**Hand-over note: suction-side pool cleaner**

The customer packs accessory kits for a large maker of family pools. The pool maker reopens the price every year, so the customer wants a cleaner that starts cheap and stays cheap to build: €21 ex works with the first metre of hose, 40,000 a year.

The cleaner hangs on the suction hose of the pool's filter pump, roams the floor alone and sends the dirt to the filter. No electricity may go into the water.

- Supply: 95 L/min at 8 kPa of suction, and nothing else.
- Hose: the first length must end in a male taper for 38 mm (1 1/2 inch) pool hose. The floating hose drags with about 0.3 N m when the cleaner turns beneath it.
- Coverage: a flat 8 x 4 m floor, passed over four times in an 8-hour pump run.
- Steering: a new heading at least every four minutes, by a quarter turn or more. Their present cleaner gets stuck in corners.
- Dirt: sand, leaves and bits up to 10 mm thick.
- Floors are vinyl liner, paint or tile. Neither floor nor wall may be marked.
- Carton space for the head without hose: 340 mm wide, 310 mm long, 240 mm high. Dry mass at most 1.8 kg, because children fetch it out.
- People lift it by the hose or by whatever edge they can grab.
- It lives in chlorinated water up to 35 °C, and lies in the sun between runs.
- The owner must be able to change worn parts with one screwdriver.

On our side: we mould plastics, run a toolroom with mills and lathes, weld plastics and assemble. Our usual suppliers cover castings, pressings, springs, rubber, extrusions, bar and tube work, motors, bearings, fasteners and hose.

---

**What 13 watts must do**

95 L/min at 8 kPa is 0.00158 m³/s x 8000 Pa, or 13 W of water power. It has to hold the head down, move it, steer it and carry the dirt. Four passes over 32 m² in 480 minutes need 0.27 m²/min. At a walking speed of 1 m/min that means a path of at least 270 mm, and the carton allows 340 mm. I make the foot 305 mm wide.

**Held down by suction, not by weight**

Ballast for 18 N of grip under water would be 2 kg of lead, above the whole mass limit. Suction does it instead. Fins and side flaps close an area of 226 x 153 mm under the foot. The inlets add up to about 2600 mm². The jets contract to some 0.6 of that and run at 1 m/s, which leaves 0.52 kPa of suction under the foot: 0.52 kPa x 0.0346 m² = 18 N. The flooded head adds about 2 N.

**Walking on fins**

Driven wheels would need their own axles and a second gear train, which the price won't bear. A head that is shaken can walk on slanted soft fins. Ten rows, 14 mm tall and leaning 8 to 12 degrees rearward, give forward steps of about 1 mm. They are moulded in one piece with the sole, in TPU of about 70 Shore A, which is kind to vinyl. Round toes stop 4 mm above the floor and blocks at the front 3.5 mm, so an overloaded head lands on them before the fins fold flat.

In front hangs an acetal flap of seven teeth on a 4 mm rod. It swings back for dirt and leaves about 12 mm of height under the rod.

**A motor that lets leaves through**

A turbine needs narrow gaps to work, and 10 mm bits would jam it. I use an oscillator: a hollow half cylinder that swings 15 degrees each way in a chamber and strikes a soft buffer at each end. These blows are the shaking that the fins need. With the vane at a buffer, about 17 mm is open past the other tip; in mid-swing it is 8 mm on each side, so thick bits pass at the ends of the stroke.

All the flow through 17 x 61 mm runs at 1.5 m/s, which is about 1 kPa of suction. On 24 x 57 mm of the vane's back, at a lever of 35 mm, this gives 0.05 N m to pull it off the buffer. I expect about 600 cycles a minute. Loose acetal strips in the vane's ends close the gap to the side walls; suction draws them out, so they need no springs.

**Steering against the hose**

The hose resists twisting, so a driven hose swivel turns the head beneath it. A second water motor for this, such as a paddle wheel in the outlet, would need at least the 33 mm of the waterway plus two walls. That lifts the head from 208 to 246 mm, and the carton ends at 240. The oscillator therefore drives the steering too.

Three sprags push a toothed ring two of its 48 teeth on in each cycle, and a sprung steel tab stops it from running back. 600 cycles x 15 degrees is 25 rpm. Three gear stages, 14/34, 10/34 and 10/44, reduce this 36.3 to 1, to 0.7 rpm.

If the swivel were driven without pause, at 0.4 rpm and 1 m/min, the head would walk circles 0.8 m across. So the last wheel carries pegs on only six of ten places. They turn the 17-tooth swivel sprocket by 6 x 21.2 = 127 degrees and then let go. Pegs also take the drive round a right angle without the close mesh of bevel gears. The first peg is a wedge on a spring arm, which ducks when it meets a tooth square.

**Torque, from floor back to water**

Twisting the foot takes 20 N x 0.5 x 91 mm = 0.9 N m, and 1.2 N m with the hose. The whole reduction is 62 to 1. At half efficiency the oscillator must give 1.2 / 62 / 0.5 = 0.04 N m. It has 0.05 N m off a buffer, and I estimate full strokes up to 0.1 N m.

The hose cuff slips on its spigot at about 2 N m, which spares the gears when someone twists the hose by hand.

**Shafts that can't walk out**

Ball bearings would cost more and collect sand. Wheels and oscillator run on 6 mm bars of 316 stainless with at least 0.2 mm of play, wet and without grease. The three gear shafts are pressed 8.4 mm into the swivel housing. A brace of glass-filled polypropylene carries their outer ends, so the short ABS bosses don't take the bending alone. Moulded bores may relax, so two of the brace's sockets are blind, and the dome's wall stands close behind the third shaft.

**Shells for sun, walls and hands**

The chassis and swivel housing are hidden, so cheaper ABS will do. The outer housing and the cowl lie in the sun and are ASA. The housing floods through slots in its back. A TPU band buttons onto the cowl's nose. It reaches 79 mm ahead of the foot and so meets a wall ahead first.

The cowl pivots on two acetal snaps. Beside the dome only about 1 mm lies behind them, too little for a fingertip, so their tails run on to 17 mm past the dome's back. If someone lifts the head by it, the nose rises 8 degrees and two stiff hooks then catch in the dome. If the head is lifted by the hose, ribs on the swivel sprocket bear under the housing's collar.

**Tools for 40,000 a year**

At a minute a shot, one cavity makes 40,000 pieces in under 700 hours, so injection moulding suits every plastic piece that we make. It asks for draft, mostly 0.5 to 2 degrees, and walls of about 2.5 mm. The soft pad and band strip off their undercuts. The swivel parts at its flange, so that no seam crosses a bearing face. Slides form the shaft bores in the swivel housing and the side openings in the outer one.

The four shafts are sawn from one size of ground bar and chamfered. The stop tab is a pressing. Hose and screws are bought, and all 15 screws are 2.9 x 13 mm. There are no cables.

**Putting it together, and taking it apart**

1. Lay the front flap in the pad, stretch the pad over the chassis and button in the side flaps.
2. Build the oscillator with sleeve, bushing, axle, plug and seals, and lower it into the chamber.
3. Screw on the swivel housing with its shafts, then slide on the wheels with their clips.
4. Add the clutch as one group, then its clip, the second plug, tab and brace.
5. Drop in the swivel and sprocket, lower the outer housing and screw it from below.
6. Slide on the cowl until its snaps click, then push on the hose.

For the seals, the owner is to take off the hose and free the snaps by finger; one screwdriver does the rest.

**Check against the brief**

- Supply, no electricity: water drives every moving piece, so no electricity is met. The loss at 95 L/min, against 8 kPa, and the oscillator's speed and torque are to be tested.
- Hose: met. The first length is bought a full metre long and ends in the 38 mm male taper (39 to 37.5 mm over its barbs). Half a metre would be about 85 g lighter and cheaper, but would leave out half of what the price includes.
- Coverage: to be tested. I estimate 1 to 1.5 m/min; at 1 m/min the foot sweeps 146 m² in 8 hours, 4.6 times the floor. Between the flaps it's only 226 mm and 3.4 times; if that strip alone gets clean, 1.2 m/min is needed.
- Steering: to be tested. The sums give 127 degrees every 87 s. If play shortens the stroke to one tooth a cycle, it's 174 s, still inside four minutes. The floating hose must also hold 1.2 N m, or it turns instead of the head. Getting out of corners isn't shown: the walls' push has to be added to the torque sum.
- Dirt: to be tested. There are 12 mm under the flap's rod, but a 10 mm bit passes the vane only near the ends of its stroke. If bits jam, the vane must be narrower and swing further.
- Marking: soft fins, rim and band; to be tested on liner, paint and tile.
- Carton: met, 305 x 279 x 208 mm in 340 x 310 x 240 mm.
- Mass: about 1.6 kg by estimate with the full metre of hose, to be weighed.
- Lifting: missed. By the hose or the cowl's nose, the load ends on stiff stops; but the hose's soft cuff holds only by its grip behind a small barb, and the band and the foot's rim only by soft studs and a soft lip. A falling head can hurt a child, so before release all three need a positive hold, tested with the head full of water; the cuff must still slip round, and all three must come off with the one screwdriver. Still to be worked out are a stiff ring that shuts the cuff in on its spigot without squeezing it, and stiff clamps for band and rim that can't touch floor or wall. The model has none of these yet. Grabbed by the cowl's sides, the head hangs on the snaps' pins; their hold is still to be calculated.
- Water and sun: ASA for the shells and 316 for the metal. Acetal in chlorinated water, and in the sun the soft pieces and the bare acetal of the swivel and the snaps' tails, are to be tested.
- One screwdriver: to be tested. All screws are alike. A finger fits behind the 17 mm of tail that stand clear of the dome; the snap's pin must come out 6 mm, which takes about 4 N there. The test must also show whether a hand that lifts the head can free a snap by chance.
- Price: not costed; the sum against €21 must come before the tools. Served by walking without wheels, one water motor, plain bearings, ABS inside, and one bar size and one screw size.

Weak spots that stay open: 0.04 N m needed against 0.05 N m at the start of a stroke is a thin margin, and the sprags load its second half, where the torque isn't worked out. If it falls short, the gears need more reduction. The wedge's spring arm may see about 53 MPa in its worst entry, against 65 at yield; but it bends up to 330 times a day, so fatigue at 35 °C governs, and the arm must become longer or thinner. The gears run acetal on acetal, so their wear in sandy water needs a long tank test and, if they fail it, a second plastic in each pair.

design.py (build123d, millimetres) builds the pieces and their assembly, and ends with product, the parts list, where each made piece names the folder of its shop programs. Its other words: bodies: what moves as one, the first standing still; joins: how the copies of a body hold; joints: a tree, each at 0 in the pose drawn; holds_by: the pair that keeps a setting, or hand, or load; stops: copies that meet at the end of a range; couples: gears, screws, belts and cables; followers: pushed along until they touch; order: each copy with the way it comes from, and how far; show: about six seconds of the product at work; pushed: stays until it is moved on; bends: pressed aside as the other moves; limbs: a latch, tab or flap that bends as part of its piece; yearly: how many are made in a year; spec: the ratings, loads, sizes and flows of such a product; drives: what moves each axis. Part 1 of 2:

FILE: design.py
"""Suction-side pool cleaner: a finned foot, a water-driven oscillator, and a clutch and gear train that steer it by the hose swivel."""
from functools import cache
from math import acos, atan2, cos, degrees, hypot, pi, radians, sin, sqrt, tan

from build123d import *


WALL, DRAFT = 2.5, 0.5
SCREW_D, SCREW_L, SCREW_HEAD_D, SCREW_HEAD_H = 2.9, 13, 5.5, 2.4
PILOT_D, CLEAR_D, BOSS_D = 2.4, 3.2, 6.5

# Foot
FOOT_W, FOOT_FRONT, FOOT_REAR = 305, -97, 103
SIDE_R, WIDEST_Y, FRONT_R, REAR_R = 420, 40, 34, 30
SOLE_Z, DECK_Z, RIM_Z = 14, 17, 23.5
DECK_TOP = DECK_Z + WALL
DECK_INSET, RIM_LIP_INSET = 3.6, 5.3
FIN_Y, FIN_PITCH, FIN_ROWS = -74, 17, 10
FIN_X, FIN_T, FIN_SLANT = (50, 108), (2.4, 1.6), (8, 12)  # inner and outer end; root and tip; front and rear row, from the vertical
TOE_Z, BLOCK_Z = 4, 3.5  # the fins reach this far below the toes and the blocks: room for their flex and their wear
TOE_L, TOE_W, TOE_INSET, TOE_WALL = 20, 13.5, 1.6, 2.8
BLOCKS_X, BLOCK_Y, BLOCK_T = ((60.5, 85.2), (86.4, 113.5)), -91.7, 5.8
LUGS = ((61.5, FOOT_FRONT, 0), (121, -92.7, 29))  # x, y and turn of the lugs on the rim
LUG_Z, LUG_SIZE = SOLE_Z + 1.2, (7, 1.8, 3.5)
TOOTH_PITCH, TOOTH_W, TOOTH_COUNT, TOOTH_Z, TOOTH_T = 14.3, 13.3, 7, 4, 2
HINGE_Y, HINGE_Z, HINGE_D, EYE_X, EYE_R, FLAP_SWING = -91.2, 14.7, 4, (50.2, 54.6), 5.5, (-45, 97)
FLAP_X, FLAP_Y, FLAP_GAP, PORT_W, PORT_Z = 113, (-66, 84), 2.5, 7, 6  # side flaps
FLAP_STUDS_Y, STUD_D, PAD_STUDS = (-55, 0, 62), 4, [(x, y) for x in (40, -40) for y in (54, -54)]

# Housing
HOUSING_INSET, HOUSING_DRAFT = 7, 2
SKIRT_INSET, SKIRT_FLARE = 5.6, 30
# Rows from front to rear: y; x where the shoulder starts; x and z of its top edge; x of the wall behind the ledge
SHOULDER_ROWS = [(-100, 145, 108, 75, 96), (-47, 146, 121, 66, 108), (6, 148, 130, 58, 118), (59, 147, 138, 48, 123), (112, 144, 138, 34, 123)]
ROOF_Z, ROOF_X = 100, 86
BROW_Y, BROW_Z, BROW_LEAN = -88.5, 63, 13
BACK = [(102, 30), (79, 47), (59, 122), (51, 168)]  # y and z of the back
BUTTRESS_X, BUTTRESS_Y, BUTTRESS_Z, BUTTRESS_COVE = 133, 24, (33, 69), 2
DOME_A, DOME_B, DOME_Y, DOME_DRAFT, DOME_EDGE_R = 77, 113, 35, 4, 6
CROWN_Y, CROWN_Z, CROWN_R, SPINE_R = 45, 161, 90, 310
COLLAR_D, COLLAR_BORE, COLLAR_Z, COLLAR_FOOT = 55, 47, 163, 146
HOUSING_SCREWS = [(side * x, y) for side in (1, -1) for x, y in ((95, -48), (100, 54))]
POST_Z = 73
VENT_ROWS, VENT_PITCH, VENT_SIZE, VENT_DEPTH = ((101, 29, 7), (60, 145, 3), (59, 153, 1)), 22, (16, 4), 10  # y, z and count of the slots in the back

# Cowl and bumper band
# Rows from nose to tip: inner edge x, y, z; outer edge x, y, z; sag and fullness of the crown; seam z, chin set-back and chin z of the band
COWL_ROWS = [(0, -89, 135, 0, -173, 92, 0.24, 0.73, 110, 22, 65),
             (26, -82, 134, 47, -161, 91, 0.19, 0.68, 109.5, 20, 67.5),
             (50, -62.5, 133.5, 92, -127, 88.5, 0.08, 0.56, 107.5, 14, 73),
             (69, -33, 133, 123.5, -75.5, 84.5, -0.03, 0.43, 104, 7, 78),
             (81, 6.5, 132, 142, -4, 78.5, -0.05, 0.33, 98, 2, 75),
             (84, 48, 129, 147.5, 73, 71, 0.12, 0.25, 91, 0, 67)]
COWL_END = len(COWL_ROWS) - 1
LIP_IN, LIP_DOWN = 5.5, 13
GILL_COUNT, GILL_DEPTH, GILL_DRAFT, GILL_PITCH = 5, 1.4, 3, (0.31, 0.265)  # pitch in rows, at the upper and the lower end
GILL_FRONT, GILL_REAR = ((3.4, 0.46), (3.63, 0.9)), ((3.54, 0.51), (3.77, 0.86))  # ends of the first gill's edges: row, share of the crown
BAND_END_Y, BAND_T, BAND_GAP = -80, 2.4, 0.15
BAND_STUDS, BAND_STUD_D = (-2, -1, 0, 1, 2), 4.5
PIVOT_Y, PIVOT_Z, PIVOT_D, COWL_LIFT = 35, 107, 8, 8
SNAP_X, SNAP_T, SNAP_H, SNAP_L, SNAP_PIN_L, SNAP_NECK, SNAP_TAIL = 77.4, 2.6, 11, 45, 6.8, 13, 45  # the tail runs past the dome's back, where a finger fits behind it
SNAP_SCREWS, SNAP_FLANGE_T, SNAP_SEAT_T = ((86.5, -18), (86.5, -32)), 4, 2.4
REST, SNAP_STOP, POST_D = (66, -62), (91.5, PIVOT_Y), 8  # posts under the cowl
HOOK_X, HOOK_T, HOOK_Y, HOOK_Z = 14, 2.6, (-92, -79.5, -68), (102.5, 132.5)  # y of the leg's two edges and of the toe
WINDOW_W, WINDOW_Z = 6, (101.7, 125)  # in the dome, for the hooks

# Chamber and oscillator
CHAMBER_W, CHAMBER_L, CHAMBER_WALL, LEAD_IN = 60.8, 80.8, 2.3, 0.6
CAP_SCREWS = [(x, y) for x in (17, -17) for y in (46.5, -46.5)]
AXLE_D, AXLE_Z, AXLE_L, SHAFT_CHAMFER, SWING = 6, 59, 127, 0.5, 15
RUNNING_D, PRESSED_D = AXLE_D + 0.2, AXLE_D - 0.06
VANE_W, VANE_R, VANE_T, VANE_DROP, VANE_ARC = 57.2, 24, 7.6, 35.5, (0, 180)
VANE_HUB_D, VANE_BEARING_D, VANE_LAND, SLEEVE_LAND = 18, 12.4, 18, 8
SEAL_ARCS = {"small": (0, 66), "large": (80, 180)}
SEAL_T, SEAL_W, SEAL_X, SEAL_PLAY, SLOT_W = 2.5, 12, 30, 1.4, 3.2
SLEEVE_D, SLEEVE_FLATS, SLEEVE_X = 13, 10.6, (3, 83.6)
BUSH_D, BUSH_L, PLUG_D, PLUG_L, PLUG_DEPTH, FLANGE_T, FLANGE_X = 16.5, 8, 12, 9.4, 7, 1.4, 28.85
BUFFER_W, BUFFER_Z = 54, 40
EAR_T, CAP_Z, NECK_Z, NECK_TOP, NECK_BORE, NECK_DRAFT = 3.5, 75, 95, 115, 42.2, 1

# Clutch and steering train
RATCHET_TEETH, RATCHET_ROOT, RATCHET_TIP = 48, 20, 19
DRUM_ROOT, DRUM_TIP, DRUM_TEETH_W, COLLAR_R, BAYONET = 22.3, 23.8, 8, 22.3, (40, 16)  # start and length of a lug, in degrees
DRUM_X, DRUM_DEPTH, CLIP_D, CLIP_T, GROOVE_D = 64, 8, 18, 1.8, 9.6
SPRAG_COUNT, SPRAG_PIN_D, SPRAG_PIN_R, SPRAG_TRAIL, SPRAG_LEAD, SPRAG_FOLD = 3, 3, 13.4, 42, 3, 9
TAB_T, TAB_W, TAB_L, TAB_NOSE_R, TAB_HEM = 0.3, 7, 48, 0.6, 1.5
TAB_ANGLE, TAB_MARGIN = 35, 5.3  # the tab's nose lies this far ahead of the drum's bottom, and a stroke takes a tooth this far past it
MODULE, PRESSURE_ANGLE, SHIFT, BACKLASH = 1.5, 20, 0.4, 0.3
CLUTCH_TEETH, PINION_TEETH, WHEEL_TEETH, STEERING_TEETH = 14, 10, 34, 44
WHEEL_W, PINION_W, HUB_D, HUB_L, END_PLAY = 6, 8, 11, 16, 0.3
STEERING_X, CENTRE_X, DRIVE_X, DRIVE_ANGLE = 42, 49.5, 57, -10
STEERING_Z, PLATE_X, LUG_X = 104, (30.2, 32.8), (33.3, 35.8)
SHAFT_L, SHAFT_DEPTH, SHAFT_PLAY, SHAFT_BOSS_D, SPACER_D, SPACER_THROAT = 35, 8.4, 0.7, 12, 9.6, 5.2
PLATE_RIBS = ((-7.5, 108), (10, 108), (32, 94))  # y and height
PEG_D, PEG_R, PEG_X, PEG_PLACES, PEG_COUNT, PEG_RIDGE = 6, 20.4, 34, 10, 6, 4.2
LEAD_R, LEAD_X, LEAD_ANGLE, LEAD_AHEAD, LEAD_FOLD = 21.2, 38, 5, 12, 9  # the sprung first peg stands ahead of its place
LEAD_W, LEAD_ARM_T, LEAD_FLARE, LEAD_FILLET, LEAD_COVE = 4, (2.5, 2), 5, 1.2, 1  # its arm tapers from the root, and flares into the wedge
SPROCKET_TEETH, SPROCKET_ROOT, SPROCKET_TIP, SPROCKET_Z, SPROCKET_TOOTH_W, SWIVEL_PLAY = 17, 32.5, 41, 123.8, (5.6, 4), 0.7
BRACE_Z, BRACE_W, BRACE_SCREWS, HOOD_R, HOOD_Z = 31, 44, [(95.5, -14), (95.5, 14)], 26.3, 47

# Swivel and hose; the spigot and the hose's far end are tapers for 38 mm (1 1/2 inch) pool hose
STEM_D, SPIGOT_D, RING_D, RING_Z, RING_CHAMFER = 40.6, 38.4, 46.2, 168.5, (2, 3)
SWIVEL_FLANGE_D, SWIVEL_FLANGE_Z, KEY_W, KEY_H = 50, 118, 6, 4
CUFF_D, CUFF_Z, CUFF_TOP, CUFF_BEADS_Z = 52.4, 183, 212, (204.6, 206.8, 209)
HOSE_Z, GRIP_TOP, BARB_Z, SPIGOT_TOP, BARB_H, CUFF_GRIP = 191, 204, 205.2, 208, 0.45, 0.5
HOSE_D, HOSE_ROOT_D, HOSE_BORE, HOSE_END_D, RIB_PITCH, RIB_W = 47.6, 42.4, 40.6, 44, 5.7, 3.7
HOSE_HEADING = 131
HOSE_PATH = [(0, 207), (24, 287), (89, 364), (183, 398), (294, 394), (402, 348), (502, 277), (594, 187), (718, 55)]  # reach and height; with both ends, a full metre

HUB_X = CENTRE_X - PINION_W
DRIVE_HUB_X = DRIVE_X - PINION_W - 4.5
BOSS_X, DRIVE_BOSS_X = HUB_X - END_PLAY, DRIVE_HUB_X - END_PLAY
SOCKET_X = DRUM_X - 2
LONG_CLIP_X, SHORT_CLIP_X = CENTRE_X + WHEEL_W + END_PLAY, HUB_X + HUB_L + END_PLAY
DRUM_FLOOR = DRUM_X + WALL
DRUM_END = DRUM_FLOOR + DRUM_DEPTH
COLLAR_X = DRUM_END + END_PLAY
SKIRT_X = COLLAR_X + WALL + 1.6
CLIP_X = SKIRT_X + END_PLAY
BRACE_X = AXLE_L - FLANGE_X - 2 * PLUG_DEPTH + FLANGE_T
RATCHET_STEP = 360 / RATCHET_TEETH
UP = (Align.CENTER, Align.CENTER, Align.MIN)


def slope(height, angle=DRAFT):
    return height * tan(radians(angle))


def on_circle(r, angle):
    return Vector(r * cos(radians(angle)), r * sin(radians(angle)))


def steps(a, b, count):
    return [a + (b - a) * k / (count - 1) for k in range(count)]


def both_sides(x, y):
    return [(x, y), (-x, y)]


def cone(d, z0, z1, draft=DRAFT):
    """A drafted post of diameter d at z0 that narrows toward z1."""
    return Solid.make_cone(d / 2, d / 2 - slope(abs(z1 - z0), draft), abs(z1 - z0), Plane((0, 0, z0), z_dir=(0, 0, z1 - z0)))


def rod(d, start, end):
    run = Vector(end) - Vector(start)
    return Solid.make_cylinder(d / 2, run.length, Plane(start, z_dir=run))


def bore(d, z0, z1):
    return rod(d, (0, 0, z0), (0, 0, z1))


def half_section(*points):
    """A sketch of (radius, height) points, to be revolved about Z."""
    return Face(Wire.make_polygon([(r, 0, z) for r, z in points]))


def eased_bore(d, z0, z1):
    """A drafted bore of diameter d at z0, with a lead-in at each end."""
    low, high = d / 2, d / 2 + slope(z1 - z0 - LEAD_IN)
    return Solid.revolve(half_section((0, z0), (low + LEAD_IN, z0), (low, z0 + LEAD_IN), (high, z1 - LEAD_IN), (high + LEAD_IN, z1), (0, z1)), 360, Axis.Z)


def across(y, z, turn=0):
    """The place of a piece whose own Z runs across the head."""
    return Location(Plane.YZ) * Location((y, z, 0), (0, 0, turn))


# ---------------------------------------------------------------- foot

def foot_plan(inset, z):
    """Outline of the foot at height z, drawn in by inset: straight ends, bowed sides, round corners."""
    side = [(side_x(y, inset), y) for y in (FOOT_FRONT + inset, WIDEST_Y, FOOT_REAR - inset)]
    with BuildSketch(Plane.XY.offset(z)) as plan:
        with BuildLine():
            ThreePointArc(*side)
            ThreePointArc(*[(-x, y) for x, y in side])
            for x, y in side[::2]:
                Line((-x, y), (x, y))
        make_face()
        fillet(plan.vertices().group_by(Axis.Y)[0], FRONT_R - inset)
        fillet(plan.vertices().group_by(Axis.Y)[-1], REAR_R - inset)
    face = plan.sketch.face()
    return face if face.normal_at().Z > 0 else -face


def side_x(y, inset):
    return FOOT_W / 2 - SIDE_R + sqrt((SIDE_R - inset) ** 2 - (y - WIDEST_Y) ** 2)


def fin_section(x, y, slant):
    """Section of a fin that hangs from the sole and slants rearward."""
    (root, tip), end = (t / 2 for t in FIN_T), y + slope(SOLE_Z, slant)
    points = [(y - root, SOLE_Z), (end - tip - 0.1, 0.6), (end - tip + 0.6, 0), (end + tip, 0), (y + root, SOLE_Z)]
    return Face(Wire.make_polygon([(x, *p) for p in points]))


def vane_reach(side):
    """How far the oscillator's tip swings to the rear (1) or the front (-1)."""
    tip = Vector(0, -VANE_DROP) + on_circle(VANE_R, VANE_ARC[side < 0])
    return tip.rotate(Axis.Z, side * SWING).X + side * (VANE_T / 2 + slope(VANE_W / 2))


def stud():
    """A barbed stud that buttons through the chassis."""
    r = STUD_D / 2
    return Solid.revolve(half_section((0, SOLE_Z), (r, SOLE_Z), (r, DECK_TOP), (r + 0.7, DECK_TOP), (1, DECK_TOP + 4), (0, DECK_TOP + 4)), 360, Axis.Z)


def make_foot_pad():
    rows = [(FIN_Y + k * FIN_PITCH, slant) for k, slant in enumerate(steps(*FIN_SLANT, FIN_ROWS))]
    toes = [(side_x(y, TOE_INSET) - TOE_L / 2 - {0: 5.5, FIN_ROWS - 1: 1.5}.get(k, 0), y) for k, (y, _) in enumerate(rows)]
    with BuildPart() as pad:
        # sole and rim; the rim's lip grips the edge of the chassis
        extrude(foot_plan(0, SOLE_Z), RIM_Z - SOLE_Z, taper=1)
        fillet(pad.edges().group_by(Axis.Z)[-1], 1.8)
        chamfer(pad.edges().group_by(Axis.Z)[0], 0.7)
        extrude(foot_plan(DECK_INSET, DECK_Z), WALL, mode=Mode.SUBTRACT)
        extrude(foot_plan(RIM_LIP_INSET, DECK_TOP), RIM_Z, mode=Mode.SUBTRACT)
        with BuildPart() as lugs:
            with BuildSketch(Plane.XY.offset(LUG_Z)):
                with Locations(*[Location((side * x, y), side * turn) for x, y, turn in LUGS for side in (1, -1)]):
                    Rectangle(*LUG_SIZE[:2])
            extrude(amount=LUG_SIZE[2], taper=5)
            fillet(lugs.edges().group_by(Axis.Z)[-1].filter_by(lambda e: e.length < LUG_SIZE[1]), 1.2)
        # wide blocks at the front
        with BuildPart() as blocks:
            with BuildSketch(Plane.XY.offset(SOLE_Z)):
                for x0, x1 in BLOCKS_X:
                    with Locations(*both_sides((x0 + x1) / 2, BLOCK_Y)):
                        RectangleRounded(x1 - x0, BLOCK_T, 2.5)
            extrude(amount=BLOCK_Z - SOLE_Z, taper=4)
            fillet(blocks.edges().group_by(Axis.Z)[0], 1.5)
        # eyes of the front flap, with seats that the chassis closes, and the window that the flap folds into
        for side in (1, -1):
            with BuildSketch(Plane.YZ.offset(side * EYE_X[0])):
                with Locations((HINGE_Y, HINGE_Z)):
                    Circle(EYE_R)
                split(bisect_by=Plane.XZ.offset(-HINGE_Z), keep=Keep.TOP)
            extrude(amount=side * (EYE_X[1] - EYE_X[0]))
        with BuildSketch(Plane.YZ):
            with Locations((HINGE_Y, HINGE_Z)):
                seat, up = HINGE_D / 2 + 0.15, DECK_Z - HINGE_Z
                Circle(seat)
                Polygon((-seat, 0), on_circle(seat, -35), (seat / cos(radians(35)) + slope(up, 35), up), (-seat, up), align=None)
        extrude(amount=EYE_X[1], both=True, mode=Mode.SUBTRACT)
        with Locations((0, HINGE_Y - seat, SOLE_Z)):
            Box(2 * EYE_X[0], seat + HINGE_Z - TOOTH_Z + 1, DECK_Z - SOLE_Z, align=(Align.CENTER, Align.MIN, Align.MIN), mode=Mode.SUBTRACT)
        # rows of slanted fins that flex and carry the head; the last runs right across, and closes the suction channel
        extrude([fin_section(x, y, slant) for y, slant in rows[:-1] for x in (FIN_X[0], -FIN_X[1])], FIN_X[1] - FIN_X[0], dir=(1, 0, 0))
        extrude(fin_section(-FIN_X[1], *rows[-1]), 2 * FIN_X[1], dir=(1, 0, 0))
        # a hollow round toe ends each row, and keeps the fins from folding over
        with BuildPart() as ends:
            with BuildSketch(Plane.XY.offset(SOLE_Z)):
                with Locations(*[p for x, y in toes for p in both_sides(x, y)]):
                    SlotOverall(TOE_L, TOE_W)
            extrude(amount=TOE_Z - SOLE_Z, taper=1)
            fillet(ends.edges().group_by(Axis.Z)[0], 3)
        with BuildSketch(Plane.XY.offset(DECK_Z)):
            with Locations(*[p for x, y in toes for p in both_sides(x, y)]):
                SlotOverall(TOE_L - 2 * TOE_WALL, TOE_W - 2 * TOE_WALL)
        extrude(amount=TOE_Z + 3.5 - DECK_Z, taper=3, mode=Mode.SUBTRACT)
        # mouth, and the two buffers that the oscillator strikes
        with Locations((0, (vane_reach(1) + vane_reach(-1)) / 2, SOLE_Z)):
            Box(CHAMBER_W, vane_reach(1) - vane_reach(-1), 2 * WALL + 2, mode=Mode.SUBTRACT)
        for side in (1, -1):
            back = side * (CHAMBER_L / 2 - 0.4)
            with Locations((0, (vane_reach(side) + back) / 2, DECK_Z)):
                Box(BUFFER_W, abs(back - vane_reach(side)), BUFFER_Z - DECK_Z, align=UP)
        # studs that hold the sole up round the mouth, and holes for the housing's screws and the flaps' studs
        with Locations(*PAD_STUDS):
            add(stud())
        with Locations(*HOUSING_SCREWS):
            add(bore(9, SOLE_Z, DECK_Z), mode=Mode.SUBTRACT)
        with Locations(*[p for y in FLAP_STUDS_Y for p in both_sides(FLAP_X, y)]):
            add(bore(STUD_D + 0.1, SOLE_Z, DECK_Z), mode=Mode.SUBTRACT)
    return pad.part


def make_front_flap():
    """Seven teeth on a rod. The flow swings it back, and lets in what the head runs over."""
    drop = HINGE_Z - TOOTH_Z
    with BuildPart() as flap:
        Cylinder(HINGE_D / 2, 2 * EYE_X[1] - 1, rotation=(0, 90, 0))
        chamfer(flap.edges().filter_by(GeomType.CIRCLE), 0.4)
        with BuildSketch(Plane.XZ):
            with GridLocations(TOOTH_PITCH, 0, TOOTH_COUNT, 1):
                Polygon((-TOOTH_W / 2, 0), (0.8 - TOOTH_W / 2, -drop), (TOOTH_W / 2 - 0.8, -drop), (TOOTH_W / 2, 0), align=None)
        extrude(amount=TOOTH_T / 2, both=True)
        chamfer(flap.edges().group_by(Axis.Z)[0].filter_by(Axis.X), 0.3)
    return flap.part


def make_left_flap():
    """Closes the outer ends of the lanes between the fins, with a port to each; three barbed studs button it through pad and chassis."""
    with BuildPart() as flap:
        with BuildSketch(Plane.XZ.offset(-FLAP_Y[0])):
            Polygon((-3.5, SOLE_Z), (-3.5, SOLE_Z - 2), (-1.2, SOLE_Z - 2.2), (-0.6, FLAP_GAP), (0.6, FLAP_GAP), (1.2, SOLE_Z - 2.2), (5, SOLE_Z - 2), (5, SOLE_Z), align=None)
        extrude(amount=FLAP_Y[1] - FLAP_Y[0], dir=(0, 1, 0))
        fillet(flap.edges().filter_by(Axis.X).group_by(Axis.Z)[0], 5)
        with BuildSketch(Plane.YZ):
            with Locations(*[(FIN_Y + (k + 0.5) * FIN_PITCH, 0) for k in range(1, FIN_ROWS - 1)]):
                RectangleRounded(PORT_W, 2 * PORT_Z, 2.5)
        extrude(amount=2, both=True, mode=Mode.SUBTRACT)
        with Locations(*[(0, y) for y in FLAP_STUDS_Y]):
            add(stud())
    return flap.part


def make_right_flap():
    with BuildPart() as flap:
        add(make_left_flap().mirror(Plane.YZ))
    return flap.part


def drum_outline():
    """The teeth round the clutch drum; the stop tab drops behind a tooth well before the stroke ends, which leaves room for the play of the keys."""
    first = -90 - TAB_ANGLE - (SWING - SPRAG_LEAD - TAB_MARGIN)
    tooth = ((DRUM_ROOT, 0), (DRUM_TIP, 2.1), (DRUM_TIP, 3), (DRUM_ROOT, 6))
    return [on_circle(r, first + k * RATCHET_STEP + a) for k in range(RATCHET_TEETH) for r, a in tooth]


TAB_NOSE = on_circle(DRUM_ROOT + TAB_NOSE_R + 0.1, -90 - TAB_ANGLE)  # the leaf is sprung 0.3 against the tip of the next tooth
TAB_X, TAB_Y, TAB_Z = DRUM_X + DRUM_TEETH_W / 2, TAB_NOSE.X - TAB_L, AXLE_Z + TAB_NOSE.Y + TAB_NOSE_R - TAB_T


def make_chassis():
    """Deck with the oscillator's chamber."""
    outside = (CHAMBER_W + 2 * CHAMBER_WALL + 2 * slope(AXLE_Z - DECK_TOP), CHAMBER_L + 2 * CHAMBER_WALL + 2 * slope(AXLE_Z - DECK_TOP))
    with BuildPart() as chassis:
        extrude(foot_plan(DECK_INSET, DECK_Z), WALL)
        # upstand that centres the housing, and ribs across the deck
        extrude(foot_plan(HOUSING_INSET + WALL + 0.3, DECK_TOP), 5, taper=HOUSING_DRAFT)
        extrude(foot_plan(HOUSING_INSET + WALL + 2.2, DECK_TOP + 5), -5, taper=1, mode=Mode.SUBTRACT)
        with BuildSketch(Plane.XY.offset(DECK_TOP)):
            for y in (-64, *[y for _, y in BRACE_SCREWS], 72):
                with Locations((0, y)):
                    Rectangle(2 * side_x(y, HOUSING_INSET + WALL + 1.5), 1.7)
        extrude(amount=4.5, taper=1)
        # chamber, with bosses for the swivel housing; its mouth is eased, so that seals and flanges slide in
        with BuildSketch(Plane.XY.offset(DECK_TOP)):
            RectangleRounded(*outside, 4)
        extrude(amount=AXLE_Z - DECK_TOP, taper=DRAFT)
        with BuildSketch(Plane.XY.offset(DECK_TOP)):
            with Locations(*[(x, y * 0.95) for x, y in CAP_SCREWS]):
                SlotOverall(BOSS_D + 5.7, BOSS_D + 1, rotation=90)
        extrude(amount=AXLE_Z - DECK_TOP, taper=DRAFT)
        with BuildSketch(Plane.XY.offset(AXLE_Z)):
            RectangleRounded(CHAMBER_W, CHAMBER_L, 1.5)
        extrude(amount=DECK_Z - AXLE_Z, taper=DRAFT, mode=Mode.SUBTRACT)
        with BuildSketch(Plane.XY.offset(AXLE_Z)):
            RectangleRounded(CHAMBER_W + 2, CHAMBER_L + 2, 2.5)
        extrude(amount=-3.5, taper=18, mode=Mode.SUBTRACT)
        add(shaft_seats(), mode=Mode.SUBTRACT)
        with Locations(*CAP_SCREWS):
            add(cone(5, AXLE_Z, AXLE_Z + 1.2, 5))
            add(cone(4.2, DECK_Z, AXLE_Z - SCREW_L), mode=Mode.SUBTRACT)
            add(cone(PILOT_D, AXLE_Z + 2, AXLE_Z - SCREW_L), mode=Mode.SUBTRACT)
        # hollow posts for the housing's screws
        with Locations(*HOUSING_SCREWS):
            add(cone(14, DECK_TOP, POST_Z, 1))
            add(cone(9.5, DECK_Z, POST_Z - WALL, 1), mode=Mode.SUBTRACT)
            add(bore(CLEAR_D, POST_Z - WALL, POST_Z), mode=Mode.SUBTRACT)
        # bosses for the brace, and the stop tab's post with two cheeks
        with Locations(*BRACE_SCREWS):
            add(cone(BOSS_D + 1.5, DECK_TOP, BRACE_Z, 1))
            add(cone(PILOT_D, BRACE_Z, DECK_Z), mode=Mode.SUBTRACT)
        with BuildSketch(Plane.XY.offset(DECK_TOP)):
            with Locations((TAB_X, TAB_Y)):
                Circle(BOSS_D / 2 + 1)
                with Locations((0, 4)):
                    Rectangle(2, 8)
                with Locations((0, 7)):
                    Rectangle(TAB_W + 4, 2.4)
        extrude(amount=TAB_Z + 1.5 - DECK_TOP, taper=DRAFT)
        with Locations((TAB_X, TAB_Y, TAB_Z)):
            Box(TAB_W + 0.3, 20, 2, align=UP, mode=Mode.SUBTRACT)
            add(cone(PILOT_D, 0, -SCREW_L - 1), mode=Mode.SUBTRACT)
            add(cone(4.2, DECK_Z - TAB_Z, -SCREW_L - 1), mode=Mode.SUBTRACT)
        with Locations(*PAD_STUDS, *[p for y in FLAP_STUDS_Y for p in both_sides(FLAP_X, y)]):
            add(bore(STUD_D + 0.1, DECK_Z, DECK_TOP), mode=Mode.SUBTRACT)
    return chassis.part


def shaft_seats():
    """Seats for the plug and the bushing: half in the chassis, half in the swivel housing."""
    return [rod(d + 0.1, (side, 0, AXLE_Z), (side * (FLANGE_X + BUSH_L), 0, AXLE_Z)) for d, side in ((PLUG_D, -1), (BUSH_D, 1))]


# ---------------------------------------------------------------- oscillator

def vane_arc(angles, width, z):
    """A curved strip with round ends, on the oscillator's half cylinder."""
    with BuildSketch(Plane.XY.offset(z)) as strip:
        SlotArc(Edge.make_three_point_arc(*[Vector(0, -VANE_DROP) + on_circle(VANE_R, a) for a in steps(*angles, 3)]), width)
    face = strip.sketch.face()
    return face if face.normal_at().Z > 0 else -face


def two_flats(d, flats, z):
    with BuildSketch(Plane.XY.offset(z)) as key:
        Circle(d / 2)
        Rectangle(2 * d, flats, mode=Mode.INTERSECT)
    return key.sketch.face()


def make_oscillator():
    """A symmetric half cylinder, so that the steady suction favours neither stroke."""
    half = VANE_W / 2
    with BuildPart() as vane:
        for side in (1, -1):
            extrude(vane_arc(VANE_ARC, VANE_T + 2 * slope(half), 0), side * half, taper=DRAFT)
        add([cone(VANE_HUB_D, 0, half), cone(VANE_HUB_D, 0, -1.2), cone(VANE_BEARING_D, 0, -half)])
        with BuildSketch():
            with Locations((0, -VANE_HUB_D / 2 + 2)):
                Rectangle(3.5, 4)
        extrude(amount=-half, taper=DRAFT)
        # slots for the seals, cored down to a middle web; ribs keep the seals from sinking in
        for side in (1, -1):
            for angles in SEAL_ARCS.values():
                extrude(vane_arc(angles, SLOT_W, side * half), -side * (half - WALL / 2), taper=DRAFT, mode=Mode.SUBTRACT)
                with BuildSketch():
                    with Locations(*[Location(Vector(0, -VANE_DROP) + on_circle(VANE_R, a), (0, 0, a)) for a in steps(*angles, 7)[1::2]]):
                        Rectangle(SLOT_W + 2, 1.8)
                extrude(amount=side * (SEAL_X - SEAL_W - SEAL_PLAY), taper=DRAFT)
        # keyed socket for the sleeve, and the bearing on the axle
        extrude(two_flats(SLEEVE_D + 0.3, SLEEVE_FLATS + 0.5, half), SLEEVE_X[0] - 0.5 - half, taper=DRAFT, mode=Mode.SUBTRACT)
        extrude(two_flats(SLEEVE_D + 0.3 + 2 * LEAD_IN, SLEEVE_FLATS + 0.5 + 2 * LEAD_IN, half), -1.5 * LEAD_IN, taper=45, mode=Mode.SUBTRACT)
        add([cone(AXLE_D + 2, SLEEVE_X[0], VANE_LAND - half), eased_bore(RUNNING_D, -half, VANE_LAND - half)], mode=Mode.SUBTRACT)
    return vane.part


def seal(size):
    """A strip that lies loose in its slot; suction draws it out against the chamber's wall."""
    with BuildPart() as strip:
        extrude(vane_arc(SEAL_ARCS[size], SEAL_T, 0), SEAL_W / 2, both=True, taper=DRAFT)
    return strip.part


def make_large_seal():
    return seal("large")


def make_small_seal():
    return seal("small")


def make_oscillator_sleeve():
    start, end = SLEEVE_X
    pinion_x = DRUM_X - PINION_W
    with BuildPart() as sleeve:
        extrude(two_flats(SLEEVE_D - 0.2, SLEEVE_FLATS, start), end - start)
        chamfer(sleeve.edges().filter_by(Plane.XY), 0.5)
        add(bore(SLEEVE_D, VANE_W / 2, DRUM_FLOOR + 0.2))
        add(bore(BUSH_D, pinion_x - 0.2 - WALL, pinion_x - 0.2))
        revolve(half_section((GROOVE_D / 2, CLIP_X), (SLEEVE_D, CLIP_X), (SLEEVE_D, CLIP_X + CLIP_T + 0.1), (GROOVE_D / 2, CLIP_X + CLIP_T + 0.1)), Axis.Z, mode=Mode.SUBTRACT)
        add([cone(RUNNING_D + 2 * slope(end - SLEEVE_LAND - start), start, end - SLEEVE_LAND), bore(RUNNING_D, end - SLEEVE_LAND, end)], mode=Mode.SUBTRACT)
    return sleeve.part


def make_sleeve_bushing():
    inner, outer, length = SLEEVE_D / 2 + 0.12, BUSH_D / 2, BUSH_L
    with BuildPart() as bushing:
        revolve(half_section((inner + 0.4, 0), (outer + 1.3, 0), (outer + 1.3, FLANGE_T), (outer, FLANGE_T), (outer - slope(length), length),
                             (inner + 0.4, length), (inner, length - 0.4), (inner + slope(length), 0.4)), Axis.Z)
    return bushing.part


def make_shaft_plug():
    """Pressed on an end of the axle; its flange keeps it in the chamber's wall or the brace."""
    inner, outer = PRESSED_D / 2, PLUG_D / 2
    with BuildPart() as plug:
        revolve(half_section((inner + 0.5, 0), (outer + 2.5, 0), (outer + 2.5, FLANGE_T), (outer, FLANGE_T), (outer - slope(PLUG_L), PLUG_L - 0.6),
                             (outer - 0.7, PLUG_L), (0, PLUG_L), (0, PLUG_DEPTH), (inner, PLUG_DEPTH), (inner, 0.5)), Axis.Z)
    return plug.part


def shaft(length):
    with BuildPart() as bar:
        Cylinder(AXLE_D / 2, length, align=UP)
        chamfer(bar.edges().filter_by(GeomType.CIRCLE), SHAFT_CHAMFER)
    return bar.part


def make_axle():
    return shaft(AXLE_L)


def make_drive_shaft():
    return shaft(SHAFT_L)


# ---------------------------------------------------------------- clutch and steering train

def gear_outline(teeth, z):
    """Involute teeth, the first on +X."""
    shift = tooth_shift(teeth)
    pitch, angle = MODULE * teeth / 2, radians(PRESSURE_ANGLE)
    base, root, tip = pitch * cos(angle), root_radius(teeth), pitch + MODULE * (0.95 + shift)
    thickness = MODULE * (pi / 2 + 2 * shift * tan(angle)) - BACKLASH / 2
    involute = lambda a: tan(a) - a
    flank = [(r, degrees(thickness / (2 * pitch) + involute(angle) - involute(acos(base / r)))) for r in steps(max(base, root + 0.5), tip, 3)]
    foot, step, edges = flank[0][1] + degrees(0.1 / root), 360 / teeth, []
    for k in range(teeth):
        rise, fall = ([on_circle(r, k * step + side * a) for r, a in [(root, foot), *flank]] for side in (-1, 1))
        edges += [Edge.make_line(*rise[:2]), Edge.make_three_point_arc(*rise[1:]), Edge.make_line(rise[-1], fall[-1]),
                  Edge.make_three_point_arc(*fall[:0:-1]), Edge.make_line(fall[1], fall[0]), Edge.make_line(fall[0], on_circle(root, (k + 1) * step - foot))]
    return Face(Wire(edges)).moved(Location((0, 0, z)))


def tooth_shift(teeth):
    """Pinions are shifted out and wheels in."""
    return SHIFT if teeth < WHEEL_TEETH else -SHIFT


def root_radius(teeth):
    return MODULE * (teeth / 2 - 1.25 + tooth_shift(teeth))


def rim_radius(teeth):
    return root_radius(teeth) - 2.6


def dish(teeth, x):
    """Section of the recess between a wheel's hub and its rim."""
    rim = rim_radius(teeth)
    return half_section((HUB_D / 2 + 0.1, x + WALL), (rim - 0.1, x + WALL), (rim, x + WHEEL_W), (HUB_D / 2, x + WHEEL_W))


def make_clutch_ring():
    """Pinion and drum: sprags drive its inner teeth, and the stop tab holds its outer ones."""
    inner = [on_circle(r, SPRAG_LEAD + k * RATCHET_STEP + a) for k in range(RATCHET_TEETH) for r, a in ((RATCHET_ROOT, 0), (RATCHET_TIP, 0), (RATCHET_TIP, 1), (RATCHET_ROOT, 3))]
    outer, room, catch = DRUM_TIP + 0.1, COLLAR_R + 0.25, COLLAR_X + WALL + END_PLAY
    with BuildPart() as ring:
        extrude(gear_outline(CLUTCH_TEETH, DRUM_X - PINION_W), PINION_W, dir=(0, 0, 1))
        with BuildSketch(Plane.XY.offset(DRUM_X)):
            Polygon(*drum_outline(), align=None)
        extrude(amount=DRUM_TEETH_W)
        revolve(half_section((0, DRUM_X + DRUM_TEETH_W), (outer, DRUM_X + DRUM_TEETH_W), (outer + 0.1, SKIRT_X), (room + 0.05, SKIRT_X), (room, DRUM_END), (0, DRUM_END)), Axis.Z)
        with BuildSketch(Plane.XY.offset(DRUM_FLOOR)):
            Polygon(*inner, align=None)
        extrude(amount=DRUM_DEPTH, mode=Mode.SUBTRACT)
        # a funnel folds the sprags as they go in; lugs in the skirt pass the collar's notches, and a twist then keeps the clutch together in the hand
        add(cone(2 * RATCHET_ROOT + 2, DRUM_END, DRUM_END - 1.6, 60), mode=Mode.SUBTRACT)
        lug = half_section((room + 0.3, catch - 0.3), (COLLAR_R - 0.3, catch + 0.2), (room + 0.3, SKIRT_X))
        with PolarLocations(0, SPRAG_COUNT, BAYONET[0]):
            add(Solid.revolve(lug, BAYONET[1], Axis.Z))
        add(eased_bore(SLEEVE_D + 0.25, DRUM_X - PINION_W, DRUM_FLOOR), mode=Mode.SUBTRACT)
    return ring.part


SPRAG_PIN = on_circle(SPRAG_PIN_R, -SPRAG_TRAIL)
COLLAR_HUB_D = SLEEVE_D + 4


def make_clutch_collar():
    start, end = DRUM_FLOOR + 0.2, CLIP_X - 0.1
    with BuildPart() as collar:
        add(cone(2 * COLLAR_R, COLLAR_X, COLLAR_X + WALL))
        with Locations((0, 0, COLLAR_X)):
            with PolarLocations(COLLAR_R, SPRAG_COUNT, BAYONET[0] + BAYONET[1] / 2):
                Box(2, 8, WALL, align=UP, mode=Mode.SUBTRACT)
        add([cone(COLLAR_HUB_D, COLLAR_X, start), cone(COLLAR_HUB_D, COLLAR_X, end)])
        with PolarLocations(SPRAG_PIN_R, SPRAG_COUNT, -SPRAG_TRAIL):
            add([bore(SPRAG_PIN_D, DRUM_FLOOR + 1.3, COLLAR_X), cone(SPRAG_PIN_D, DRUM_FLOOR + 1.3, DRUM_FLOOR + 0.3, 25)])
        extrude(two_flats(SLEEVE_D + 0.1, SLEEVE_FLATS + 0.3, start), end - start, taper=DRAFT, mode=Mode.SUBTRACT)
    return collar.part


def make_sprag():
    """Water drag stands it up into the ratchet on the driving stroke, and folds it on the way back."""
    tip = on_circle(RATCHET_ROOT - 0.15, 0) - SPRAG_PIN
    way = tip.normalized()
    side = way.rotate(Axis.Z, 90)
    # a spur on its inner side lands on the collar's hub when it folds
    spur = [(on_circle(COLLAR_HUB_D / 2 + 0.03, a) - SPRAG_PIN).rotate(Axis.Z, -SPRAG_FOLD) for a in (-14, -22)]
    with BuildPart() as sprag:
        with BuildSketch():
            Circle(SPRAG_PIN_D / 2 + 1.7)
            Polygon(side * -1.2, tip - Vector(1, 1), tip - Vector(0, 0.4), tip, tip - Vector(2, 0), way * 7 + side * 1.7, *spur, side * 2.4, align=None)
        extrude(amount=DRUM_DEPTH - 0.3, taper=DRAFT)
        add(bore(SPRAG_PIN_D + 0.25, 0, DRUM_DEPTH), mode=Mode.SUBTRACT)
        with Locations(way * 4.8 + side * 1.2):
            add(bore(2, 0, DRUM_DEPTH), mode=Mode.SUBTRACT)
    return sprag.part


def make_clutch_clip():
    with BuildPart() as clip:
        with BuildSketch():
            Circle(CLIP_D / 2)
            Circle(GROOVE_D / 2 + 0.05, mode=Mode.SUBTRACT)
            throat = GROOVE_D / 2 - 0.4
            Polygon((0, -throat), (3.5, -throat), (CLIP_D / 2, -throat - 2.5), (CLIP_D / 2, throat + 2.5), (3.5, throat), (0, throat), align=None, mode=Mode.SUBTRACT)
        extrude(amount=CLIP_T)
    return clip.part


def make_stop_tab():
    """A leaf whose nose is curled, so that no sheared edge runs on the teeth."""
    with BuildPart() as tab:
        with BuildSketch(Plane.YZ):
            with Locations((TAB_L, TAB_T - TAB_NOSE_R)):
                Circle(TAB_NOSE_R)
                Circle(TAB_NOSE_R - TAB_T, mode=Mode.SUBTRACT)
                Rectangle(TAB_L, TAB_L, align=(Align.MAX, Align.CENTER), mode=Mode.SUBTRACT)
            for length, z in ((TAB_L + TAB_W / 2, 0), (TAB_HEM, TAB_T - 2 * TAB_NOSE_R)):
                with Locations((TAB_L, z)):
                    Rectangle(length, TAB_T, align=(Align.MAX, Align.MIN))
        extrude(amount=TAB_W / 2, both=True)
        Hole(CLEAR_D / 2)
    return tab.part


def wheel_and_pinion(x, hub_x):
    with BuildPart() as gear:
        extrude(gear_outline(WHEEL_TEETH, x), WHEEL_W, dir=(0, 0, 1))
        extrude(gear_outline(PINION_TEETH, x - PINION_W), PINION_W, dir=(0, 0, 1))
        add(cone(HUB_D - 1, x, hub_x))
        revolve(dish(WHEEL_TEETH, x), Axis.Z, mode=Mode.SUBTRACT)
        add(eased_bore(RUNNING_D, hub_x, x + WHEEL_W), mode=Mode.SUBTRACT)
    return gear.part


def make_drive_gear():
    return wheel_and_pinion(DRIVE_X, DRIVE_HUB_X)


def make_centre_sprocket():
    return wheel_and_pinion(CENTRE_X, HUB_X)


LEAD_TIP = on_circle(LEAD_R, LEAD_ANGLE)
LEAD_ARM_X = LEAD_TIP.X - LEAD_ARM_T[1] / 2
LEAD_ROOT_Y = -sqrt(rim_radius(STEERING_TEETH) ** 2 - LEAD_ARM_X ** 2)
FIRST_PEG = LEAD_ANGLE + LEAD_AHEAD + 360 / PEG_PLACES


def make_steering_drive():
    """A wheel with pegs on part of its face: they turn the swivel sprocket, then let it go.
    The first is a wedge on a spring arm: it ducks under a tooth that it meets square, and takes the next one by its flank."""
    rim, face = rim_radius(STEERING_TEETH), STEERING_X + WHEEL_W
    wedge = [LEAD_TIP + Vector(p) for p in ((0, 0), (0, 0.6), (-1.8, 3.4), (-LEAD_W, 3.4), (-LEAD_W, 0))]
    root = [Vector(LEAD_ARM_X + side * LEAD_ARM_T[0] / 2, LEAD_ROOT_Y - 3) for side in (-1, 1)]
    flare = [LEAD_TIP - Vector(p) for p in ((LEAD_W, LEAD_COVE), (LEAD_ARM_T[1], LEAD_FLARE))]
    with BuildPart() as wheel:
        extrude(gear_outline(STEERING_TEETH, STEERING_X), WHEEL_W, dir=(0, 0, 1))
        revolve(dish(STEERING_TEETH, STEERING_X), Axis.Z, mode=Mode.SUBTRACT)
        add([cone(HUB_D, STEERING_X, HUB_X), cone(HUB_D, face, HUB_X + HUB_L)])
        # the first stiff peg has a sloping ridge, which no keel can rest on
        with BuildPart():
            for x, r, ridge in ((STEERING_X, PEG_D / 2 - 0.05, PEG_RIDGE), (PEG_X, PEG_D / 2 - 0.6, PEG_RIDGE - 1.4)):
                with BuildSketch(Plane.XY.offset(x) * Location(on_circle(PEG_R, FIRST_PEG), FIRST_PEG - 360 / PEG_PLACES)):
                    flank = degrees(acos(r / ridge))
                    Polygon(on_circle(r, -flank), (ridge, -0.1), (ridge, 0.1), on_circle(r, flank), align=None)
            loft(ruled=True)
        with PolarLocations(PEG_R, PEG_COUNT - 1, FIRST_PEG, (PEG_COUNT - 1) * 360 / PEG_PLACES):
            add(cone(PEG_D, STEERING_X, PEG_X, 4))
            add(cone(PEG_D - 3.6, PEG_X, STEERING_X), mode=Mode.SUBTRACT)
        # window, arm and wedge; the arm is rounded into the rim, and the wedge's driving flank into the arm
        with BuildSketch(Plane.XY.offset(STEERING_X)):
            with Locations(LEAD_TIP + Vector(1.8, 5.2)):
                RectangleRounded(10, 2 * rim, 1.5, align=(Align.MAX, Align.MAX))
            Circle(rim - 0.1, mode=Mode.INTERSECT)
        extrude(amount=WALL, mode=Mode.SUBTRACT)
        with BuildSketch(Plane.XY.offset(STEERING_X)):
            with Locations((LEAD_ARM_X, LEAD_ROOT_Y)):
                Rectangle(9, 10)
            Circle(rim + 0.1, mode=Mode.SUBTRACT)
            Polygon(*root, *wedge[:-1], *flare, align=None)
            Circle(rim + 1.5, mode=Mode.INTERSECT)
            fillet(vertices().sort_by_distance((LEAD_ARM_X, LEAD_ROOT_Y))[:2], LEAD_FILLET)
            fillet(vertices().sort_by_distance(flare[1])[0], LEAD_FLARE)
        extrude(amount=WHEEL_W, taper=DRAFT)
        with BuildSketch(Plane.XY.offset(STEERING_X)):
            Polygon(*wedge, align=None)
        extrude(amount=LEAD_X - STEERING_X, taper=DRAFT)
        with BuildSketch(Plane.YZ.offset(LEAD_TIP.X - 0.1)):
            with Locations((LEAD_TIP.Y - LEAD_COVE, STEERING_X - LEAD_COVE)):
                Rectangle(1.5 * LEAD_COVE, 1.5 * LEAD_COVE, align=Align.MIN)
                Circle(LEAD_COVE + 0.03, mode=Mode.SUBTRACT)
        extrude(amount=0.2 - LEAD_W)
        add(eased_bore(RUNNING_D, HUB_X, HUB_X + HUB_L), mode=Mode.SUBTRACT)
    return wheel.part


def spacer_clip(start):
    """An open sleeve that snaps on a shaft, and keeps its wheel in place."""
    r, throat = SPACER_D / 2, SPACER_THROAT / 2
    with BuildPart() as clip:
        with BuildSketch(Plane.XY.offset((start + SOCKET_X - 0.1) / 2)):
            Circle(r)
            Circle(PRESSED_D / 2, mode=Mode.SUBTRACT)
            Polygon((-throat, 0), (-throat, -2), (-throat - 1.5, -r), (throat + 1.5, -r), (throat, -2), (throat, 0), align=None, mode=Mode.SUBTRACT)
        extrude(amount=(SOCKET_X - 0.1 - start) / 2, both=True, taper=DRAFT)
    return clip.part


def make_long_clip():
    return spacer_clip(LONG_CLIP_X)


def make_short_clip():
    return spacer_clip(SHORT_CLIP_X)

def centre_axis():
    """Where the centre sprocket meshes with both the drive gear's pinion and the steering drive."""
    a, b = (MODULE * (PINION_TEETH + teeth) / 2 for teeth in (WHEEL_TEETH, STEERING_TEETH))
    span = STEERING_AT - DRIVE_AT
    return DRIVE_AT + span.normalized().rotate(Axis.Z, -degrees(acos((a * a + span.length ** 2 - b * b) / (2 * a * span.length)))) * a


def meshed(pinion_at, pinion_turn, pinion_teeth, wheel_at, teeth, near=0):
    """The turn of a wheel, close to near, that puts its gaps on the pinion's teeth."""
    line, step = degrees(atan2(wheel_at.Y - pinion_at.Y, wheel_at.X - pinion_at.X)), 360 / teeth
    turn = line + 180 + step / 2 + (line - pinion_turn) * pinion_teeth / teeth
    return turn + step * round((near - turn) / step)


AXLE_AT, STEERING_AT = Vector(0, AXLE_Z), Vector(0, STEERING_Z)
DRIVE_AT = AXLE_AT + on_circle(MODULE * (CLUTCH_TEETH + WHEEL_TEETH) / 2, DRIVE_ANGLE)
CENTRE_AT = centre_axis()
SHAFTS = ((DRIVE_AT, DRIVE_BOSS_X), (CENTRE_AT, BOSS_X), (STEERING_AT, BOSS_X))
DRIVE_TURN = meshed(AXLE_AT, 0, CLUTCH_TEETH, DRIVE_AT, WHEEL_TEETH)
CENTRE_TURN = meshed(DRIVE_AT, DRIVE_TURN, PINION_TEETH, CENTRE_AT, WHEEL_TEETH)
STEERING_TURN = meshed(CENTRE_AT, CENTRE_TURN, PINION_TEETH, STEERING_AT, STEERING_TEETH, 90 - FIRST_PEG)
SWIVEL_TURN = (90 - FIRST_PEG - STEERING_TURN) * PEG_PLACES / SPROCKET_TEETH + 180 / SPROCKET_TEETH


def hood_room():
    return Pos(AXLE_AT) * cone(2 * HOOD_R, DRUM_X, BRACE_X, 1)


def make_support_brace():
    """A hood over the clutch. Its brim carries the outer ends of the three shafts, and its end wall the axle."""
    outside, sockets = BRACE_X + WALL, (DRIVE_AT, CENTRE_AT, STEERING_AT)
    with BuildPart() as brace:
        with BuildSketch(Plane.XY.offset(DRUM_X)):
            Polygon(AXLE_AT, *sockets, AXLE_AT + on_circle(HOOD_R - 7, 135), align=None)
            offset(amount=7.5)
        extrude(amount=WALL)
        with BuildSketch(Plane.XY.offset(DRUM_X)):
            with Locations(AXLE_AT):
                Circle(HOOD_R + WALL)
            split(bisect_by=Plane.XZ.offset(-HOOD_Z), keep=Keep.BOTTOM)
        extrude(amount=outside - DRUM_X, taper=1)
        add(hood_room(), mode=Mode.SUBTRACT)
        # leg, foot and ribs
        with Locations((0, BRACE_Z, BRACE_X)):
            Box(BRACE_W, HOOD_Z + 1 - BRACE_Z, WALL, align=(Align.CENTER, Align.MIN, Align.MIN))
        with BuildSketch(Plane.XY.offset(outside)):
            with Locations((0, BRACE_Z + 1.5)):
                Rectangle(BRACE_W - 1, 2.8)
        extrude(amount=13, taper=DRAFT)
        with BuildSketch(Plane.XY.offset(outside)):
            with Locations(*both_sides(5, BRACE_Z + 2)):
                Rectangle(2, AXLE_Z - 7 - BRACE_Z, align=(Align.CENTER, Align.MIN))
        extrude(amount=5, taper=1)
        # sockets
        with Locations(AXLE_AT):
            add(cone(PLUG_D + 5, outside, BRACE_X + PLUG_L - FLANGE_T, 1))
            add([cone(PLUG_D + 0.15, BRACE_X, BRACE_X + PLUG_L), cone(PLUG_D + 2, BRACE_X, BRACE_X + 1.2, 45)], mode=Mode.SUBTRACT)
        # the two lower sockets are blind and shut their shafts in; the dome's wall stands close behind the third
        floors = [boss_x - SHAFT_DEPTH + SHAFT_L + SHAFT_PLAY for _, boss_x in SHAFTS]
        starts, ends = (DRIVE_X + WHEEL_W + END_PLAY, SOCKET_X, SOCKET_X), (floors[0] + WALL, floors[1] + WALL, DRUM_FLOOR)
        for at, start, floor, end in zip(sockets, starts, floors, ends):
            with Locations(at):
                add([cone(HUB_D, DRUM_X, start), cone(HUB_D, DRUM_X, end)])
                add([bore(AXLE_D + 0.1, start, floor), cone(AXLE_D + 2, start, start + 1.2, 45)], mode=Mode.SUBTRACT)
        for x, y in BRACE_SCREWS:
            add(rod(CLEAR_D, (y, BRACE_Z - 1, x), (y, BRACE_Z + 4, x)), mode=Mode.SUBTRACT)
    return brace.part


# ---------------------------------------------------------------- swivel and hose

def make_swivel_housing():
    """Closes the chamber, leads the water into the swivel and carries the shafts of the three wheels."""
    neck = NECK_BORE / 2 - slope(NECK_TOP - NECK_Z, NECK_DRAFT)
    with BuildPart() as cap:
        with BuildSketch(Plane.XY.offset(AXLE_Z)):
            RectangleRounded(CHAMBER_W + 2 * CHAMBER_WALL, CHAMBER_L + 2 * CHAMBER_WALL, 3.7)
        extrude(amount=CAP_Z - AXLE_Z, taper=DRAFT)
        with BuildSketch(Plane.XY.offset(CAP_Z)):
            Ellipse(28, 38)
        with BuildSketch(Plane.XY.offset(NECK_Z)):
            Circle(neck + 2.8)
        loft()
        add(cone(2 * neck + 5.6, NECK_Z, NECK_TOP, 0.7))
        # ears for the screws
        with BuildSketch(Plane.XY.offset(AXLE_Z)):
            with Locations(*[(x, y * 0.95) for x, y in CAP_SCREWS]):
                SlotOverall(13.5, 9, rotation=90)
        extrude(amount=EAR_T, taper=1)
        # plate with bosses for the shafts; the lowest stands on a lug that hangs beside the chamber
        with BuildPart():
            with BuildSketch(Plane.YZ.offset(PLATE_X[1])):
                Polygon((-14, AXLE_Z), (CENTRE_AT.X + 10, AXLE_Z), (CENTRE_AT.X + 9, CENTRE_AT.Y + 8), (3, STEERING_Z + 10), (-9, STEERING_Z + 9), align=None)
                fillet(vertices().sort_by(Axis.Y)[2:], 6)
            extrude(amount=2 * WALL, dir=(-1, 0, 0))
            split(bisect_by=Plane((PLATE_X[0], 0, CENTRE_AT.Y), z_dir=(1, 0, -slope(1, 0.7))))
        for y, top in PLATE_RIBS:
            with BuildSketch(Plane.XY.offset(CAP_Z - 1)):
                with Locations((PLATE_X[0] - 5, y)):
                    Rectangle(12, 2.2)
            extrude(amount=top - CAP_Z, taper=DRAFT)
        with BuildPart():
            with BuildSketch(Plane.YZ.offset(LUG_X[1])):
                with Locations(DRIVE_AT):
                    Circle(SHAFT_BOSS_D / 2 + 0.5)
                with Locations((DRIVE_AT.X, AXLE_Z + 3.5)):
                    Rectangle(SHAFT_BOSS_D + 6, 3.5, align=(Align.CENTER, Align.MAX))
                make_hull()
            extrude(amount=PLATE_X[1] - 0.5 - LUG_X[1])
            with BuildSketch(Plane.XY.offset(AXLE_Z)):
                with Locations((LUG_X[0], DRIVE_AT.X)):
                    Rectangle(10, 30, align=(Align.MAX, Align.CENTER))
            extrude(amount=-15, taper=-0.7, mode=Mode.SUBTRACT)
        for (at, end), start in zip(SHAFTS, (LUG_X[1], PLATE_X[1], PLATE_X[1])):
            add(across(at.X, at.Y) * cone(SHAFT_BOSS_D, start, end, 1))
            add([across(at.X, at.Y) * hole for hole in (bore(PRESSED_D, end - SHAFT_DEPTH, end), cone(PRESSED_D + 2 * LEAD_IN, end, end - 1, 45))], mode=Mode.SUBTRACT)
        # waterway
        with BuildSketch(Plane.XY.offset(AXLE_Z)):
            RectangleRounded(CHAMBER_W, CHAMBER_L, 1.5)
        extrude(amount=CAP_Z - WALL - AXLE_Z, taper=DRAFT, mode=Mode.SUBTRACT)
        with BuildSketch(Plane.XY.offset(CAP_Z - WALL)):
            Ellipse(26, 36.5)
        with BuildSketch(Plane.XY.offset(NECK_Z)):
            Circle(neck)
        loft(mode=Mode.SUBTRACT)
        add(cone(NECK_BORE, NECK_TOP, NECK_Z, NECK_DRAFT), mode=Mode.SUBTRACT)
        chamfer(cap.edges().group_by(Axis.Z)[-1].sort_by(SortBy.LENGTH)[0], 0.6)
        add(shaft_seats(), mode=Mode.SUBTRACT)
        with Locations(*CAP_SCREWS):
            add(cone(5.2, AXLE_Z, AXLE_Z + 1.3, 5), mode=Mode.SUBTRACT)
            add(bore(CLEAR_D, AXLE_Z, AXLE_Z + EAR_T), mode=Mode.SUBTRACT)
    return cap.part


def stem_r(z):
    return STEM_D / 2 + slope(CUFF_Z - z)


def make_swivel():
    journal, spigot = NECK_BORE / 2 - 0.15, SPIGOT_D / 2
    with BuildPart() as swivel:
        revolve(half_section((18.3, NECK_Z), (journal - 1, NECK_Z), (journal - slope(NECK_TOP - NECK_Z, NECK_DRAFT), NECK_Z + 1), (journal, NECK_TOP + 0.05),
                             (SWIVEL_FLANGE_D / 2, NECK_TOP + 0.05), (SWIVEL_FLANGE_D / 2 - 0.04, SWIVEL_FLANGE_Z), (stem_r(SWIVEL_FLANGE_Z), SWIVEL_FLANGE_Z), (STEM_D / 2, CUFF_Z), (spigot, CUFF_Z + 1),
                             (spigot - 0.4, GRIP_TOP + 0.2), (spigot - 0.4 + BARB_H, BARB_Z), (spigot - 1.2, SPIGOT_TOP), (16.3, SPIGOT_TOP), (16.6, CUFF_Z), (17.5, CUFF_Z - 6)), Axis.Z)
        # keys for the sprocket
        with BuildSketch(Plane.XY.offset(SWIVEL_FLANGE_Z)):
            with PolarLocations(RING_D / 2 - 1.3, 4):
                Rectangle(3, KEY_W)
        extrude(amount=KEY_H, taper=1)
    return swivel.part


def make_swivel_sprocket():
    """Its hub rises through the housing's collar as the white ring, and is the swivel's upper bearing."""
    ring, low, high = RING_D / 2, SPROCKET_Z - 1.6, SPROCKET_Z + 3
    hub = ring + slope(RING_Z - SPROCKET_Z)
    with BuildPart() as sprocket:
        revolve(half_section((stem_r(SWIVEL_FLANGE_Z) + 0.1, SWIVEL_FLANGE_Z), (hub - 0.1, SWIVEL_FLANGE_Z), (hub, SPROCKET_Z - 1.2), (SPROCKET_ROOT - 3, SPROCKET_Z - 1.2),
                             (SPROCKET_ROOT - 2.5, low), (SPROCKET_ROOT - 0.5, low), (SPROCKET_ROOT, SPROCKET_Z), (SPROCKET_ROOT - 0.5, high), (SPROCKET_ROOT - 2.5, high),
                             (SPROCKET_ROOT - 3, SPROCKET_Z + 1.2), (hub, SPROCKET_Z + 1.2), (ring, RING_Z - RING_CHAMFER[1]), (ring - RING_CHAMFER[0], RING_Z),
                             (stem_r(RING_Z) + 0.1, RING_Z)), Axis.Z)
        # kite-shaped teeth: the keel turns a rising peg aside, and the flanks lean in, so that the load doesn't lift them off it
        with BuildPart(mode=Mode.PRIVATE) as tooth:
            for r, width in zip((SPROCKET_ROOT - 1.5, SPROCKET_TIP), SPROCKET_TOOTH_W):
                with BuildSketch(Plane((r, 0, SPROCKET_Z), x_dir=(0, 1, 0), z_dir=(1, 0, 0))):
                    Polygon((0.1, -1.3), (width / 2, 0), (width / 2 - 1, 2.8), (1 - width / 2, 2.8), (-width / 2, 0), (-0.1, -1.3), align=None)
            loft(ruled=True)
        with PolarLocations(0, SPROCKET_TEETH):
            add(tooth.part)
        # ribs that bear under the collar when the head is lifted by its hose, and keyways
        with BuildSketch(Plane.XY.offset(SPROCKET_Z)):
            with PolarLocations(ring + 1.5, 6, 10):
                Rectangle(4.4, 2.2)
        extrude(amount=COLLAR_FOOT - SWIVEL_PLAY - SPROCKET_Z, taper=DRAFT)
        with BuildSketch(Plane.XY.offset(SWIVEL_FLANGE_Z)):
            with PolarLocations(ring - 1, 4):
                Rectangle(5, KEY_W + 0.2)
        extrude(amount=KEY_H + 0.3, taper=1, mode=Mode.SUBTRACT)
    return sprocket.part


def make_hose_cuff():
    """A soft taper socket behind the spigot's barb. It slips at about 2 N m, which spares the gears when the hose is twisted by hand."""
    grip, outer, groove_in, groove_out = (SPIGOT_D - CUFF_GRIP) / 2, CUFF_D / 2, HOSE_BORE / 2, HOSE_END_D / 2
    with BuildPart() as cuff:
        revolve(half_section((STEM_D / 2, CUFF_Z), (22.2, CUFF_Z), (23.6, HOSE_Z - 2), (outer - 0.4, CUFF_TOP - 11), (outer, CUFF_TOP - 10.5), (outer - 0.03, CUFF_TOP - 9),
                             (outer - 0.3, CUFF_TOP - 8.7), (outer - 0.4, CUFF_TOP - 0.6), (outer - 0.8, CUFF_TOP), (HOSE_D / 2 + 0.7, CUFF_TOP), (HOSE_D / 2 + 0.5, GRIP_TOP),
                             (groove_out + slope(13, 1), GRIP_TOP), (groove_out, HOSE_Z), (groove_in, HOSE_Z),
                             (groove_in - slope(13, 1), GRIP_TOP), (grip - 0.4, GRIP_TOP), (grip, CUFF_Z + 1.25)), Axis.Z)
        with Locations(*[(0, 0, z) for z in CUFF_BEADS_Z]):
            Torus(outer - 0.8, 0.7)
    return cuff.part


@cache
def hose_frames():
    """A plane at each rib of the hose."""
    path = Edge.make_spline([Vector(u, 0, z) for u, z in HOSE_PATH], tangents=[Vector(0, 0, 1), Vector(1, 0, -1.05)])
    marks = [k * RIB_PITCH / path.length for k in range(int(path.length / RIB_PITCH) + 1)]
    return [Plane(path.position_at(f), x_dir=(0, 1, 0), z_dir=path.tangent_at(f)) for f in marks]
